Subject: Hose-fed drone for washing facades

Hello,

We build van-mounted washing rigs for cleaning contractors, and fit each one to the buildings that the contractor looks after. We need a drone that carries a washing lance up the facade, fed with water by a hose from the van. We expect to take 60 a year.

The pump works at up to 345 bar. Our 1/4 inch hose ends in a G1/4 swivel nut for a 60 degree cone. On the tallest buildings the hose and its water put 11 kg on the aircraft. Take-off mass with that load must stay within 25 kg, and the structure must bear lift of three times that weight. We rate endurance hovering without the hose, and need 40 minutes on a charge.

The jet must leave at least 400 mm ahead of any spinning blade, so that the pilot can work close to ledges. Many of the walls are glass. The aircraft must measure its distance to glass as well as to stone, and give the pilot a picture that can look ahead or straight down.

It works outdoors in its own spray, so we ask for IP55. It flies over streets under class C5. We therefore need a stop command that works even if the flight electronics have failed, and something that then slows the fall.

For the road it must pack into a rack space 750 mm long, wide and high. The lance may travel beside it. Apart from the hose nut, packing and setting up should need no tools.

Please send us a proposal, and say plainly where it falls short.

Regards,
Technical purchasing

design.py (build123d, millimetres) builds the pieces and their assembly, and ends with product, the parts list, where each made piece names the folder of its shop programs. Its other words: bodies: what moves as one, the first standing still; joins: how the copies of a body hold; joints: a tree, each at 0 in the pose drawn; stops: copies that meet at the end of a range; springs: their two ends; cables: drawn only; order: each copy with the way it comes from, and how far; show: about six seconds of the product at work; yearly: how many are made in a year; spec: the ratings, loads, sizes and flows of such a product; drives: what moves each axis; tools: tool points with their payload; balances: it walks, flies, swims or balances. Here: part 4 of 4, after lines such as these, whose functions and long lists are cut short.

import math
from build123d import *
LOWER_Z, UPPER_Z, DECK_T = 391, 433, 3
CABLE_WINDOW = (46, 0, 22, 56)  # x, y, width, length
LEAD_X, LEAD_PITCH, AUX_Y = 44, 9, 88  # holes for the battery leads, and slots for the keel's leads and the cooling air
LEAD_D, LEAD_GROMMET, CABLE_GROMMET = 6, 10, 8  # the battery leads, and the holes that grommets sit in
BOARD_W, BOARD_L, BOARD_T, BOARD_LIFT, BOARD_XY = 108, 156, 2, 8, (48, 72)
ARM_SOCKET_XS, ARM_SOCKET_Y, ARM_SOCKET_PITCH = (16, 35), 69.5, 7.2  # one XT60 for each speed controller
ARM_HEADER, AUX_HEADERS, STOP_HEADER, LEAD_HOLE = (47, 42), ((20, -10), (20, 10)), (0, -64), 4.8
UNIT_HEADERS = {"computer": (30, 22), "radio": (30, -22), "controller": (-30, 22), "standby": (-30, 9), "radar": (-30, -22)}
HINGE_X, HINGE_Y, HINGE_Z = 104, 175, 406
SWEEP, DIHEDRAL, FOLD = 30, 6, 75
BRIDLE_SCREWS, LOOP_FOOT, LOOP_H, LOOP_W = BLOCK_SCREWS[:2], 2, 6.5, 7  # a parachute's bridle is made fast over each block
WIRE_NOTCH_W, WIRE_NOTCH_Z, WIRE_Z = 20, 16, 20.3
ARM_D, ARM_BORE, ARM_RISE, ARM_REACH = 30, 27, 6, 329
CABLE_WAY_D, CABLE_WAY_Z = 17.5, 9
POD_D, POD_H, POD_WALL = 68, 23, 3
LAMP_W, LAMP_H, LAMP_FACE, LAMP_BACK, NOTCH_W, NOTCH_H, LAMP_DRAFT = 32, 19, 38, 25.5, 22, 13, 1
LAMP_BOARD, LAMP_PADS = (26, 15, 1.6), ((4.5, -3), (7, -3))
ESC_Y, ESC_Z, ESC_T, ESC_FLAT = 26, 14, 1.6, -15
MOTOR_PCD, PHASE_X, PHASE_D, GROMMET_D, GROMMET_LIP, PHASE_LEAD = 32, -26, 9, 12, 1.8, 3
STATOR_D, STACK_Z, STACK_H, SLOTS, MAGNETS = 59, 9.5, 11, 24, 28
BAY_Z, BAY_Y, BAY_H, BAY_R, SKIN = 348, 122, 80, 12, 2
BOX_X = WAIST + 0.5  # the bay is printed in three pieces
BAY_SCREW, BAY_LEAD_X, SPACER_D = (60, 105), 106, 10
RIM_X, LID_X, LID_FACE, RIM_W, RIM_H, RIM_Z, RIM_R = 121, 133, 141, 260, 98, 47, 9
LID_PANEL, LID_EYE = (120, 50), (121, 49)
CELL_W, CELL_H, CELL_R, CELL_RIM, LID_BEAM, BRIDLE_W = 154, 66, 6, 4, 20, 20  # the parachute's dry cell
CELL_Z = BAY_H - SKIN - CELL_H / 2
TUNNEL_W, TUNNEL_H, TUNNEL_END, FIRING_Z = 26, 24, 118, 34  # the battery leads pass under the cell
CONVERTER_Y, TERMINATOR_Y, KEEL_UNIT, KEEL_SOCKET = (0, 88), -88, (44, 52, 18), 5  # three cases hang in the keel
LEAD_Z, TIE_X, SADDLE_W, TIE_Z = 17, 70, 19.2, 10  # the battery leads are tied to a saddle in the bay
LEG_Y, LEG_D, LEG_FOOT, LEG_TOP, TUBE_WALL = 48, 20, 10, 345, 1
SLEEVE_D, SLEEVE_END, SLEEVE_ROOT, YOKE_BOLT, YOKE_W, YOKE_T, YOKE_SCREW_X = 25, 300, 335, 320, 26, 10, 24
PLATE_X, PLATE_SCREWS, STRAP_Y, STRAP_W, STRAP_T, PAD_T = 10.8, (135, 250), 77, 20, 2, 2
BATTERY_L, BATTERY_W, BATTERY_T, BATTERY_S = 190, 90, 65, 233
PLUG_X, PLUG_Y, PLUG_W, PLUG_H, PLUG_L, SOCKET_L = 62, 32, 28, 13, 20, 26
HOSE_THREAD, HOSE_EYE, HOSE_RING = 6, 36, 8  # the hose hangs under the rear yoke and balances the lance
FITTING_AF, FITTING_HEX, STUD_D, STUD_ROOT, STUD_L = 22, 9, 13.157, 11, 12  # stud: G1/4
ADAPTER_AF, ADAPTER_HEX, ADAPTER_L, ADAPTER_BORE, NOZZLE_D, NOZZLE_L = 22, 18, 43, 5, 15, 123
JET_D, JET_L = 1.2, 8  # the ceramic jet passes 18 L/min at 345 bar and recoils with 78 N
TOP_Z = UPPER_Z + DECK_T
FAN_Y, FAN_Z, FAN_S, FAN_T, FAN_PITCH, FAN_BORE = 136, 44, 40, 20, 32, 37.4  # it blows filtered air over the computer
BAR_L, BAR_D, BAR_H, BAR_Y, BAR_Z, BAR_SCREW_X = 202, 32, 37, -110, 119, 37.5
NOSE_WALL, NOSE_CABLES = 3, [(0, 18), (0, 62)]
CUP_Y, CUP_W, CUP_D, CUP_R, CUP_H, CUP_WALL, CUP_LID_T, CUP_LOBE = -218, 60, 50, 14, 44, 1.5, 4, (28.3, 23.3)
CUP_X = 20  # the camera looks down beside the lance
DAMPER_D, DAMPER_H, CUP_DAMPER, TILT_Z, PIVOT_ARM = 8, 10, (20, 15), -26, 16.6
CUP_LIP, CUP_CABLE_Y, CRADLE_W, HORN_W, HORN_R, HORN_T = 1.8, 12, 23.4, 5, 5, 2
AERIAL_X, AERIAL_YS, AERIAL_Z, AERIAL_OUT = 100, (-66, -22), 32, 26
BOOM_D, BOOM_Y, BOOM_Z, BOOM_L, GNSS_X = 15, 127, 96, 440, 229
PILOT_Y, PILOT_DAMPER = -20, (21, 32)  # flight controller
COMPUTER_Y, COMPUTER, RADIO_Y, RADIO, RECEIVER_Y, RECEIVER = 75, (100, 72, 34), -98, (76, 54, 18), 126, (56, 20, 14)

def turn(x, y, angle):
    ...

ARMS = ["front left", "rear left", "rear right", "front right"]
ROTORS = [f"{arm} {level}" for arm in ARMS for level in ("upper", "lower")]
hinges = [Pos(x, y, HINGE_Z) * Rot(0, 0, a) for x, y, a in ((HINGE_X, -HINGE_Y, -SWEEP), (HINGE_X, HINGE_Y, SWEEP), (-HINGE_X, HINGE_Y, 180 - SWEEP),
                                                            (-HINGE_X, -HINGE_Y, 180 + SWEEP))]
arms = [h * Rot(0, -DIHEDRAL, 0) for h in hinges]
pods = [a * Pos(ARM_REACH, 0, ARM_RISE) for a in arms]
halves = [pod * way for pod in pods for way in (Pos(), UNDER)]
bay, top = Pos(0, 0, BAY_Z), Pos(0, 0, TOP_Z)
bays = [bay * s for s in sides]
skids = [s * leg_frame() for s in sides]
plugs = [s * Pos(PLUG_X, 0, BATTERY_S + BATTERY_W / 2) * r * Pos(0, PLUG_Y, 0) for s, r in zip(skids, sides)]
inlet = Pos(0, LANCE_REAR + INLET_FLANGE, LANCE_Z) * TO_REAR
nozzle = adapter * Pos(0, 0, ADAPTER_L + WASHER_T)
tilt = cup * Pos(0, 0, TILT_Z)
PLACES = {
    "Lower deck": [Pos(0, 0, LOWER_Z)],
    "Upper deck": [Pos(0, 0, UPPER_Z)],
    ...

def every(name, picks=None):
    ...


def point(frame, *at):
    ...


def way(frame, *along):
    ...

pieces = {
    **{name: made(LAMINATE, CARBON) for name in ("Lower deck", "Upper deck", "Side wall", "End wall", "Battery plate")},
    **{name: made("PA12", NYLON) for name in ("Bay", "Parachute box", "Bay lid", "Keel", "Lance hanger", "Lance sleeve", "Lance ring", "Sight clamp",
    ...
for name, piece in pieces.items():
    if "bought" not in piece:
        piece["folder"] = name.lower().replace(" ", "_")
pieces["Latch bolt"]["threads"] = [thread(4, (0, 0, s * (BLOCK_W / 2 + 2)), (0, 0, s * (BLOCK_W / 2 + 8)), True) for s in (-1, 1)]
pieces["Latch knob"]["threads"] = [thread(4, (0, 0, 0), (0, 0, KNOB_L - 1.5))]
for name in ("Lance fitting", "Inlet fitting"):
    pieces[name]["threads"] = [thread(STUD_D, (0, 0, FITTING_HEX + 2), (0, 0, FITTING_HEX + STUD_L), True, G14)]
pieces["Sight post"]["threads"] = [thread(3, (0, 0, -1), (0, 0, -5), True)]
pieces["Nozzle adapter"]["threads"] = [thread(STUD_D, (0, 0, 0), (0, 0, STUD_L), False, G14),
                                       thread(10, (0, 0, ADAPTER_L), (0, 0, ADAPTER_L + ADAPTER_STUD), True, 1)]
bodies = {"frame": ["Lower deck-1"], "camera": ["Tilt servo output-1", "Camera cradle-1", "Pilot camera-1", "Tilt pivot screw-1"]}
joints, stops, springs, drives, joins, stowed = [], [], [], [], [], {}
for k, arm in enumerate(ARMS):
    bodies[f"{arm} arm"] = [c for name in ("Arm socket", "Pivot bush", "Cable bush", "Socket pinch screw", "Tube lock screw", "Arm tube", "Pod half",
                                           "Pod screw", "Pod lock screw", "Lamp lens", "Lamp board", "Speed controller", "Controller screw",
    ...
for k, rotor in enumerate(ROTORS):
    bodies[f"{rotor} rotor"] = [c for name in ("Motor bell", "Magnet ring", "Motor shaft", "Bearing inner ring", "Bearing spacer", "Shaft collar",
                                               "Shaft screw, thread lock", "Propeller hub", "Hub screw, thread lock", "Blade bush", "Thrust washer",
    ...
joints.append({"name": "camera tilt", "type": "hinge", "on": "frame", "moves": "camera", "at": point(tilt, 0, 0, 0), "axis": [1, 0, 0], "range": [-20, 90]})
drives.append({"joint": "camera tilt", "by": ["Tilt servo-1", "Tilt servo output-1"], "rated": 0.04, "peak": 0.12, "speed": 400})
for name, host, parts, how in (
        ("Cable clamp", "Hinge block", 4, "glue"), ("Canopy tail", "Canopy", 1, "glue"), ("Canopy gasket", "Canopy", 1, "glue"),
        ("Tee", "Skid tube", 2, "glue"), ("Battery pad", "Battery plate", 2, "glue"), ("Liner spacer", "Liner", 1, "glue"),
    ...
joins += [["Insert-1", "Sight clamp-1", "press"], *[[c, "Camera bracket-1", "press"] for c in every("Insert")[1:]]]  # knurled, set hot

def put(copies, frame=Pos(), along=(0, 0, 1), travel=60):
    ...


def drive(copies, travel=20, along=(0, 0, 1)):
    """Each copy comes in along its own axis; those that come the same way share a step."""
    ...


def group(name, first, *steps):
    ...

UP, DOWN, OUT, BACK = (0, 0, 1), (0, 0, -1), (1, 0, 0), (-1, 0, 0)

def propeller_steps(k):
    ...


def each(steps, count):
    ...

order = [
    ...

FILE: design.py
    *group("canopy", "Canopy-1", drive([*every("Cable grommet")[:2], "Stereo gasket-1"], 10),
           put(["Stereo camera-1", "Stereo camera face-1", *every("Stereo lens")]), drive(every("Stereo screw, thread lock"), 25),
           put("@nose", along=(0, -1, 0)), drive(every("Nose screw")),
           group("tail", "Canopy tail-1", drive(["Fan filter-1"], 110), drive(["Fan-1"], 110), drive(every("Fan screw"), 30)), put("@tail", along=(0, 1, 0)),
           drive(every("Aerial jack"), 20, DOWN), drive(every("Aerial nut")), put("Boom tube-1", along=OUT, travel=280),
           drive(every("Satellite mount"), 40, OUT),
           put(every("Satellite aerial")), drive(every("Satellite screw"), 30), put("Canopy gasket-1", along=DOWN, travel=10)),
    *put("@canopy", travel=120), *drive(every("Canopy screw")), *drive(every("Short aerial") + every("Long aerial"), 10),
    *drive(every("Parachute"), 70, OUT), *drive(every("Bay lid"), 20, OUT), *drive(every("Lid screw") + every("Tether eye")),
    *group("lance", "Lance tube-1", put("Lance ring-1", along=(0, 1, 0), travel=320), put("Lance ring-2", along=(0, 1, 0), travel=40),
           drive(["Sight clamp-1"], 560), drive(["Lance sleeve-1"], 110),
           drive(every("Sight clamp screw"), 40), drive([*every("Sight clamp nut"), *every("Ring nut"), "Insert-1"]), drive(["Sight post-1"]),
           group("liner", "Liner-1", drive(["Lance fitting-1", "Inlet fitting-1"]), drive(every("Liner spacer"), 25, (0, -1, 0))),
           put("@liner", along=(0, -1, 0), travel=1060), drive(["Inlet bush-1"], 40),
           drive(["Bonded seal-1"]), drive(["Nozzle adapter-1"]), drive(["Nozzle washer-1"]),
           group("nozzle", "Nozzle-1", drive(["Jet insert-1"], 90, DOWN)), put("@nozzle", nozzle, UP, 20)),
    *put("@lance", along=DOWN), *drive(every("Thumb screw"), 50),
    *each(lambda k: put([f"Battery-{k + 1}", f"Battery sleeve-{k + 1}", f"Battery socket-{k + 1}"], skids[k], OUT, 30), 2),
    {"put": every("Battery strap"), "in_place": "threaded"},
    *[{"put": [copy], "path": [[12 * v for v in way(plug, 0, -1, 0)], [20 * v for v in way(plug, *UP)]]} for copy, plug in zip(every("Battery plug"), plugs)],
    *each(propeller_steps, 8),
]


def cable(d, finish, *stretches):
    """Stretches of (body, frame, points): straight runs, with bends of a little over three diameters between them."""
    nodes = [(body, (frame * Pos(*p)).position) for body, frame, *points in stretches for p in points]
    runs = [b[1] - a[1] for a, b in zip(nodes, nodes[1:])]
    through = [(*nodes[0], runs[0])]
    room = [run.length * (0.95 if k in (0, len(runs) - 1) else 0.49) for k, run in enumerate(runs)]
    for k, ((body, at), before, after) in enumerate(zip(nodes[1:], runs, runs[1:])):
        reach = min(3.4 * d * math.tan(math.radians(before.get_angle(after) / 2)), *room[k:k + 2])
        through += [(body, at - before.normalized() * reach, before),
                    (body, at + after.normalized() * reach, after)] if reach > 1 else [(body, at, before + after)]
    through.append((*nodes[-1], runs[-1]))
    return {"d": d, "finish": finish, "through": [[body, [round(v, 2) for v in at], [round(v, 3) for v in to.normalized()]] for body, at, to in through]}


def fixed(d, finish, *points):
    return cable(d, finish, ("frame", Pos(), *points))


# Supply: two 12S packs in parallel, 44.4 V, 24 Ah; each has a 150 A fuse, a 150 A plug and 8 AWG leads to the board.
# full thrust, 440 N at 6500 rpm, takes 220 A for seconds, and needs 37 V at the controllers.
# Motors: each has its own controller in the pod, 60 A in its three 12 AWG phase leads, and set to draw 35 A at most (280 A in all);
# it reports its current on the bus, and is fed from the board by a MOSFET, an XT60 plug and a 12 AWG pair.
# The packs' leads are soldered to the board on the bench, and it is varnished; all else ends there in keyed plugs, the signal plugs sealed.
# Signal plugs that fit each other share one pin-out: 2 pins for the standby supply, 3 for the stop line, 4 for 12 V and a bus,
# 6 for the converters, 8 for the flight controller.
# No brakes or encoders: the controllers sense back voltage.
# Commands: the drive bus, one CAN cable an arm, which also takes 12 V to the pod's lamp. Computer, radio and radar are on a second bus.
# 12 V, 5 A (converter 2), each branch fused: computer (with the fan and the stereo camera), radio (with the pilot camera and its servo), radar, lamps.
# 5 V, 0.8 A (converter 1): flight controller and satellite receiver; a 1.5 A regulator on the board feeds the controller's second input straight
# from the packs, and carries both alone if the converter fails.
# The stop button is on the remote: the termination unit has its own cell, receiver and aerial; its contact grounds the gates of all eight MOSFETs
# by a wire of its own, which cuts the drives whatever the buses do, and then it fires both parachutes.
RED, DARK, GREY = "red rubber", "black rubber", "grey rubber"
BOARD_Z = LOWER_Z + DECK_T + BOARD_LIFT
BOARD_TOP = BOARD_Z + BOARD_T
cables = []


def slack(y, z):
    """Three waves in the arm's tube give 17 mm; the fold takes 12."""
    return [(55 + 27 * k, y, z + ARM_RISE + rise) for k, rise in enumerate((CABLE_WAY_Z - ARM_RISE, -8, 8, -8, 8, -8, 8, 0))]


for k, arm in enumerate(ARMS):
    body, sx, sy = f"{arm} arm", math.copysign(1, hinges[k].position.X), math.copysign(1, hinges[k].position.Y)
    for j in range(4):
        pole, level = (-1, 1)[j % 2], (1, -1)[j // 2]
        x, y, z = sx * (ARM_SOCKET_XS[j // 2] + pole * ARM_SOCKET_PITCH / 2), -2.1 * pole * sx * sy, WIRE_Z + 2.1 * level
        cables.append(cable(4, RED if pole * sx * sy < 0 else DARK, ("frame", Pos(), (x, sy * ARM_SOCKET_Y, BOARD_TOP + 2), (x, sy * 104, BOARD_TOP + 2)),
                            ("frame", hinges[k], (-86 + 2 * j, y, z), (-20, y, z)),
                            (body, arms[k], (2, y, CABLE_WAY_Z + 2.1 * level), *slack(y, 2.1 * level)),
                            (body, pods[k], (-60, y, 2.1 * level), (-16, y, 2.1 * level), (0, y, level * (ESC_Z - ESC_T)))))
    y = -5.3 * sx * sy
    cables.append(cable(3, GREY, ("frame", Pos(), (sx * ARM_HEADER[0], sy * ARM_HEADER[1], BOARD_TOP),
                                  (sx * ARM_HEADER[0], sy * ARM_HEADER[1], HINGE_Z + WIRE_Z)),
                        ("frame", hinges[k], (-80, y, WIRE_Z), (-20, y, WIRE_Z)), (body, arms[k], (2, y, CABLE_WAY_Z), *slack(y, 0)),
                        (body, pods[k], (-60, y, 0), (-28, y, 0), (-8, 2.8 * y, ESC_Z - ESC_T))))
    cables.append(cable(3, GREY, (body, pods[k], (17, -4, ESC_Z - ESC_T), (20, -18, 3), (-2, -24, 3), (-24, -18, 0), (-8, -6, -4),
                                  (17, -6, ESC_T - ESC_Z))))  # a loop, so that it is plugged with the pod open
    cables += [cable(1.2, finish, (body, pods[k], (19, y, ESC_T - ESC_Z), (19, y, z), (LAMP_BACK - LAMP_BOARD[2], y, z)))
               for (y, z), finish in zip(LAMP_PADS, (RED, DARK))]
    for half in halves[2 * k:2 * k + 2]:
        for angle, finish in ((180, DARK), (60, RED), (300, "blue rubber")):
            (x, y), z = turn(PHASE_LEAD / math.sqrt(3), 0, angle), ESC_Z - ESC_T - PHASE_LEAD / 2
            cables.append(cable(PHASE_LEAD, finish, (body, half, (ESC_FLAT + 4, 3.5 * y, z), (PHASE_X + x, y, z), (PHASE_X + x, y, POD_H + STACK_Z - 1.7))))
for k, side in enumerate((1, -1)):
    for y, finish in ((-1, RED), (1, DARK)):
        x, z = -y * side * PLUG_W / 4, PLUG_H / 2
        cables.append(cable(LEAD_D, finish, ("frame", plugs[k], (x, -PLUG_L, z), (x, -PLUG_L - 26, z)),  # the bow lets the plug be drawn
                            ("frame", bay, (side * (BAY_LEAD_X - 6), 4.5 * y + 2, LEAD_Z), (side * LEAD_X, LEAD_PITCH * y, LEAD_Z),
                             (side * LEAD_X, LEAD_PITCH * y, BOARD_Z - BAY_Z))))
        end = BATTERY_L / 2 - PLUG_Y - 1
        cables.append(cable(LEAD_D, finish, ("frame", plugs[k], (x, SOCKET_L, z), (x, end + 24, z), (x, end + 24, -36), (x, end, -36))))
    cables += [cable(1.2, DARK, ("frame", bays[k], (LID_FACE + 7, s * LID_EYE[0], LID_EYE[1] - 2), (LID_FACE + 5, s * (LID_EYE[0] - 30), -4),
                                 (116, s * 72, -36)),
                     ("frame", skids[k], (PLATE_X + DECK_T, s * 70, BATTERY_S + BATTERY_W / 2 + 8))) for s in (-1, 1)]  # lid tethers
    cables.append(cable(3.5, GREY, ("frame", bay, (side * 2, TERMINATOR_Y + 6, -KEEL_SOCKET), (side * 2, TERMINATOR_Y + 6, 24), (side * 40, -112, 18),
                                    (side * 52, -70, FIRING_Z), (side * 56, 0, FIRING_Z), (side * (BOX_X + 12), 0, FIRING_Z))))  # firing lead
    notch = RIM_Z + RIM_H / 2 + 1  # two legs of 20 mm aramid tape lie over the gasket, and pull on the hinge blocks
    cables += [cable(1, "#2a2a28 fabric", ("frame", bay, (side * (LID_X - 0.6), s, CELL_Z + CELL_H / 2 - 3), (side * (LID_X - 0.6), s, notch),
                                           (side * (RIM_X + 1), s * (RIM_W / 2 - 8), notch)),
                     ("frame", PLACES["Bridle loop"][loop], (-3, 0, LOOP_H + 2), (0, 0, LOOP_H + 0.5))) for s, loop in zip((-1, 1), ((0, 1), (3, 2))[k])]
    # Every lead of the canopy has a loop, so that it is plugged with the canopy held 130 above the deck.
    cables += [cable(1.8, DARK, ("frame", top, (side * RADIO[0] / 2, RADIO_Y + 5 * j, 6), (side * (54 + 6 * j), RADIO_Y + 5 * j, 6),
                                 (side * (54 + 6 * j), RADIO_Y + 5 * j, 60), (side * (62 + 6 * j), y + 50, 60), (side * 72, y, AERIAL_Z),
                                 (side * (AERIAL_X - 12), y, AERIAL_Z))) for j, y in enumerate(AERIAL_YS)]
    cables.append(cable(1.8, DARK, ("frame", top, (side * RECEIVER[0] / 2, RECEIVER_Y, 6), (side * 38, RECEIVER_Y, 6), (side * 34, RECEIVER_Y, 52),
                                    (side * 34, 45, 70), (side * 6, 45, 74), (side * 1.5, BOOM_Y, 74), (side * 1.5, BOOM_Y, BOOM_Z),
                                    (side * GNSS_X, BOOM_Y, BOOM_Z), (side * GNSS_X, BOOM_Y, BOOM_Z + 16))))
# The keel's units are plugged before they are screwed up; their spare lead lies in the bay, and hangs in a drip loop before each kerb.
for (x, y), end, s, heading in zip(AUX_HEADERS, CONVERTER_Y, (-1, 1), (90, 0)):
    cables.append(cable(5, GREY, ("frame", Pos(), (x, y, BOARD_TOP), (x, y, BOARD_TOP + 24), (4, s * 45, BOARD_TOP + 24), (4, s * AUX_Y, BOARD_TOP + 24),
                                  (4, s * AUX_Y, BAY_Z + 36)),
                        ("frame", bay * Pos(0, end, 0) * Rot(0, 0, heading), (58, -17, 34), (53, 17, 1), (0, 0, 29), (0, 0, -KEEL_SOCKET))))


def riser(name):
    """From a header of the board up through the window of the upper deck."""
    x, y = UNIT_HEADERS[name]
    out = math.copysign(CABLE_WINDOW[0], x)
    return (x, y, BOARD_TOP), (x, y, BOARD_TOP + 10), (out, y * 0.8, UPPER_Z - 4), (out, y * 0.8, TOP_Z + 18)


PILOT_TOP = TOP_Z + DAMPER_H + 12
cables += [
    fixed(3.5, GREY, *riser("computer"), (68, 40, TOP_Z + 16), (68, COMPUTER_Y, TOP_Z + 6), (COMPUTER[0] / 2, COMPUTER_Y, TOP_Z + 6)),
    fixed(3.5, GREY, *riser("radio"), (50, -60, TOP_Z + 26), (70, RADIO_Y - 8, TOP_Z + 32), (66, RADIO_Y - 8, TOP_Z + 6),
          (RADIO[0] / 2, RADIO_Y - 8, TOP_Z + 6)),
    *[fixed(3, GREY, *riser(name)[:3], (-CABLE_WINDOW[0], 0.8 * UNIT_HEADERS[name][1], PILOT_TOP + 22), (-10, PILOT_Y + y, PILOT_TOP + 22),
            (-10, PILOT_Y + y, PILOT_TOP)) for name, y in (("controller", 38), ("standby", 28))],
    fixed(3.5, GREY, *riser("radar")[:3], *[(x, y, TOP_Z + z) for x, y, z in ((-46, -18, 50), (-40, 20, 84), (-10, -40, 80), (0, -112, NOSE_CABLES[1][1]),
                                                                              (0, -158, NOSE_CABLES[1][1]))]),
    cable(3.5, DARK, ("frame", top, (-COMPUTER[0] / 2, COMPUTER_Y - 8, 6), (-66, COMPUTER_Y - 8, 6), (-56, 70, 52), (10, 70, 88), (20, -40, 88),
                      (0, BAR_Y, 85), (0, BAR_Y, BAR_Z + 6))),
    cable(4, DARK, ("frame", top, (-COMPUTER[0] / 2, COMPUTER_Y - 15, 6), (-76, COMPUTER_Y - 15, 6), (-76, RADIO_Y + 11, 6),
                    (-RADIO[0] / 2, RADIO_Y + 11, 6))),  # Ethernet takes the computer's video to the radio
    *[cable(1.2, finish, ("frame", top, (FAN_S / 2, FAN_Y - FAN_T + 2, 30 + z), (42, FAN_Y - FAN_T + 2, 42 + z), (48, 36, 62 + z), (62, COMPUTER_Y + 10, 44 + z),
                          (62, COMPUTER_Y + 10 + z, 6), (COMPUTER[0] / 2, COMPUTER_Y + 10 + z, 6))) for z, finish in ((0, RED), (1.5, DARK))],
    fixed(2, GREY, (10, PILOT_Y + 38, PILOT_TOP), (10, PILOT_Y + 38, PILOT_TOP + 16), (60, 30, PILOT_TOP + 16), (62, COMPUTER_Y - 10, TOP_Z + 6),
          (COMPUTER[0] / 2, COMPUTER_Y - 10, TOP_Z + 6)),
    *[fixed(1.6, finish, (x, PILOT_Y + 28, PILOT_TOP), (x, PILOT_Y + 28, PILOT_TOP + 26), (x + 17, RECEIVER_Y - 30, PILOT_TOP + 26),
            (x + 17, RECEIVER_Y - 5, PILOT_TOP + 26), (x + 17, RECEIVER_Y - 5, TOP_Z + RECEIVER[2])) for x, finish in ((5, RED), (7, DARK), (9, GREY))],
    fixed(2, GREY, (-10, PILOT_Y - 38, PILOT_TOP), (-10, PILOT_Y - 38, PILOT_TOP + 14), (-48, RADIO_Y - 8, PILOT_TOP + 6), (-48, RADIO_Y - 8, TOP_Z + 6),
          (-RADIO[0] / 2, RADIO_Y - 8, TOP_Z + 6)),
    fixed(3, GREY, (*STOP_HEADER, BOARD_TOP), (*STOP_HEADER, BOARD_TOP + 20), (-4, -AUX_Y, BOARD_TOP + 20), (-4, -AUX_Y, BAY_Z + 30),
          (-36, -70, BAY_Z + 28), (-36, -100, BAY_Z + 2), (0, TERMINATOR_Y - 6, BAY_Z + 20), (0, TERMINATOR_Y - 6, BAY_Z - KEEL_SOCKET)),  # the stop line
]
for k, finish in enumerate((RED, DARK, GREY) * 2):  # from the radio: supply and signal of the camera, then of the servo; silicone fills the grommets
    (x, up), row, level, z = turn(1.2, 0, 120 + 60 * k), 1.5 * (k % 3 - 1), (-1, 1)[k // 3], NOSE_CABLES[0][1]
    end = ("camera", tilt, (row, 19, 6), (row, 15, 0), (row, 6, 0)) if k < 3 else ("frame", tilt, (22 + row, 12, 13), (22 + row, 4.2, 10))
    cables.append(cable(1.2, finish, ("frame", top, (RADIO[0] / 2, RADIO_Y + 10 + row, 6 + level), (46 - level, RADIO_Y + 10 + row, 6 + level),
                                      (40 - level, -56 + row, 60), (14 + x, -56 + row, 68 + up), (10 + x, -112, 52 + up), (x, -122, 30 + up), (x, -129, z + up),
                                      (x, -148, z + up), (CUP_X + x, CUP_Y + CUP_CABLE_Y - up, z + up), (CUP_X + x, CUP_Y + CUP_CABLE_Y - up, -12)), end))

spin = lambda turns: {f"{rotor} rotor": 360 * turns + stowed[f"{rotor} rotor"] for rotor in ROTORS}
folded = {name: value for name, value in stowed.items() if not name.endswith("rotor")}
product = {
    "name": "Facade cleaning drone (coaxial multirotor with pressure-washing lance)",
    "yearly": 60,
    "pieces": pieces,
    "bodies": bodies,
    "joins": joins,
    "joints": joints,
    "stops": stops,
    "springs": springs,
    "drives": drives,
    "cables": cables,
    "order": order,
    "balances": True,
    "tools": [{"on": "Hose eye, thread lock-1", "at": [0, LEG_Y, BAY_Z - YOKE_T - HOSE_EYE + HOSE_RING], "payload_kg": 11}],  # the hose's sling hangs here
    "show": [{"move": {**spin(3), "camera tilt": 60}, "seconds": 2, "steady": True}, {"move": {**spin(6), "camera tilt": 0}, "seconds": 2, "steady": True},
             {"move": folded, "seconds": 1}, {"move": {f"{arm} fold": FOLD for arm in ARMS}, "seconds": 1.5},
             {"move": {f"{arm} fold": 0 for arm in ARMS}, "seconds": 1}, {"move": dict.fromkeys(folded, 0), "seconds": 0.5}],
    "spec": {
        "grams": 14000,
        "volts": 44.4, "watts": 1950,  # hovering empty
        "run_hours": 0.67,
        "ip": 55, "use": "outdoor",
        "loads": [{"in": "Liner-1", "bar": 345}, {"on": "Nozzle-1", "newtons": 80, "way": [0, 1, 0]},
                  *[{"on": f"Pod half-{2 * k + 1}", "newtons": 184, "way": way(pods[k], *UP)} for k in range(4)]],
        "mates": [["Inlet fitting-1", "G1/4"]],
        "flows": [{"of": "water", "bar": 345, "in": point(inlet, 0, 0, FITTING_HEX + STUD_L - 1),
                   "out": point(nozzle, 0, 0, NOZZLE_L - 1), "bore": JET_D}],
    },
}
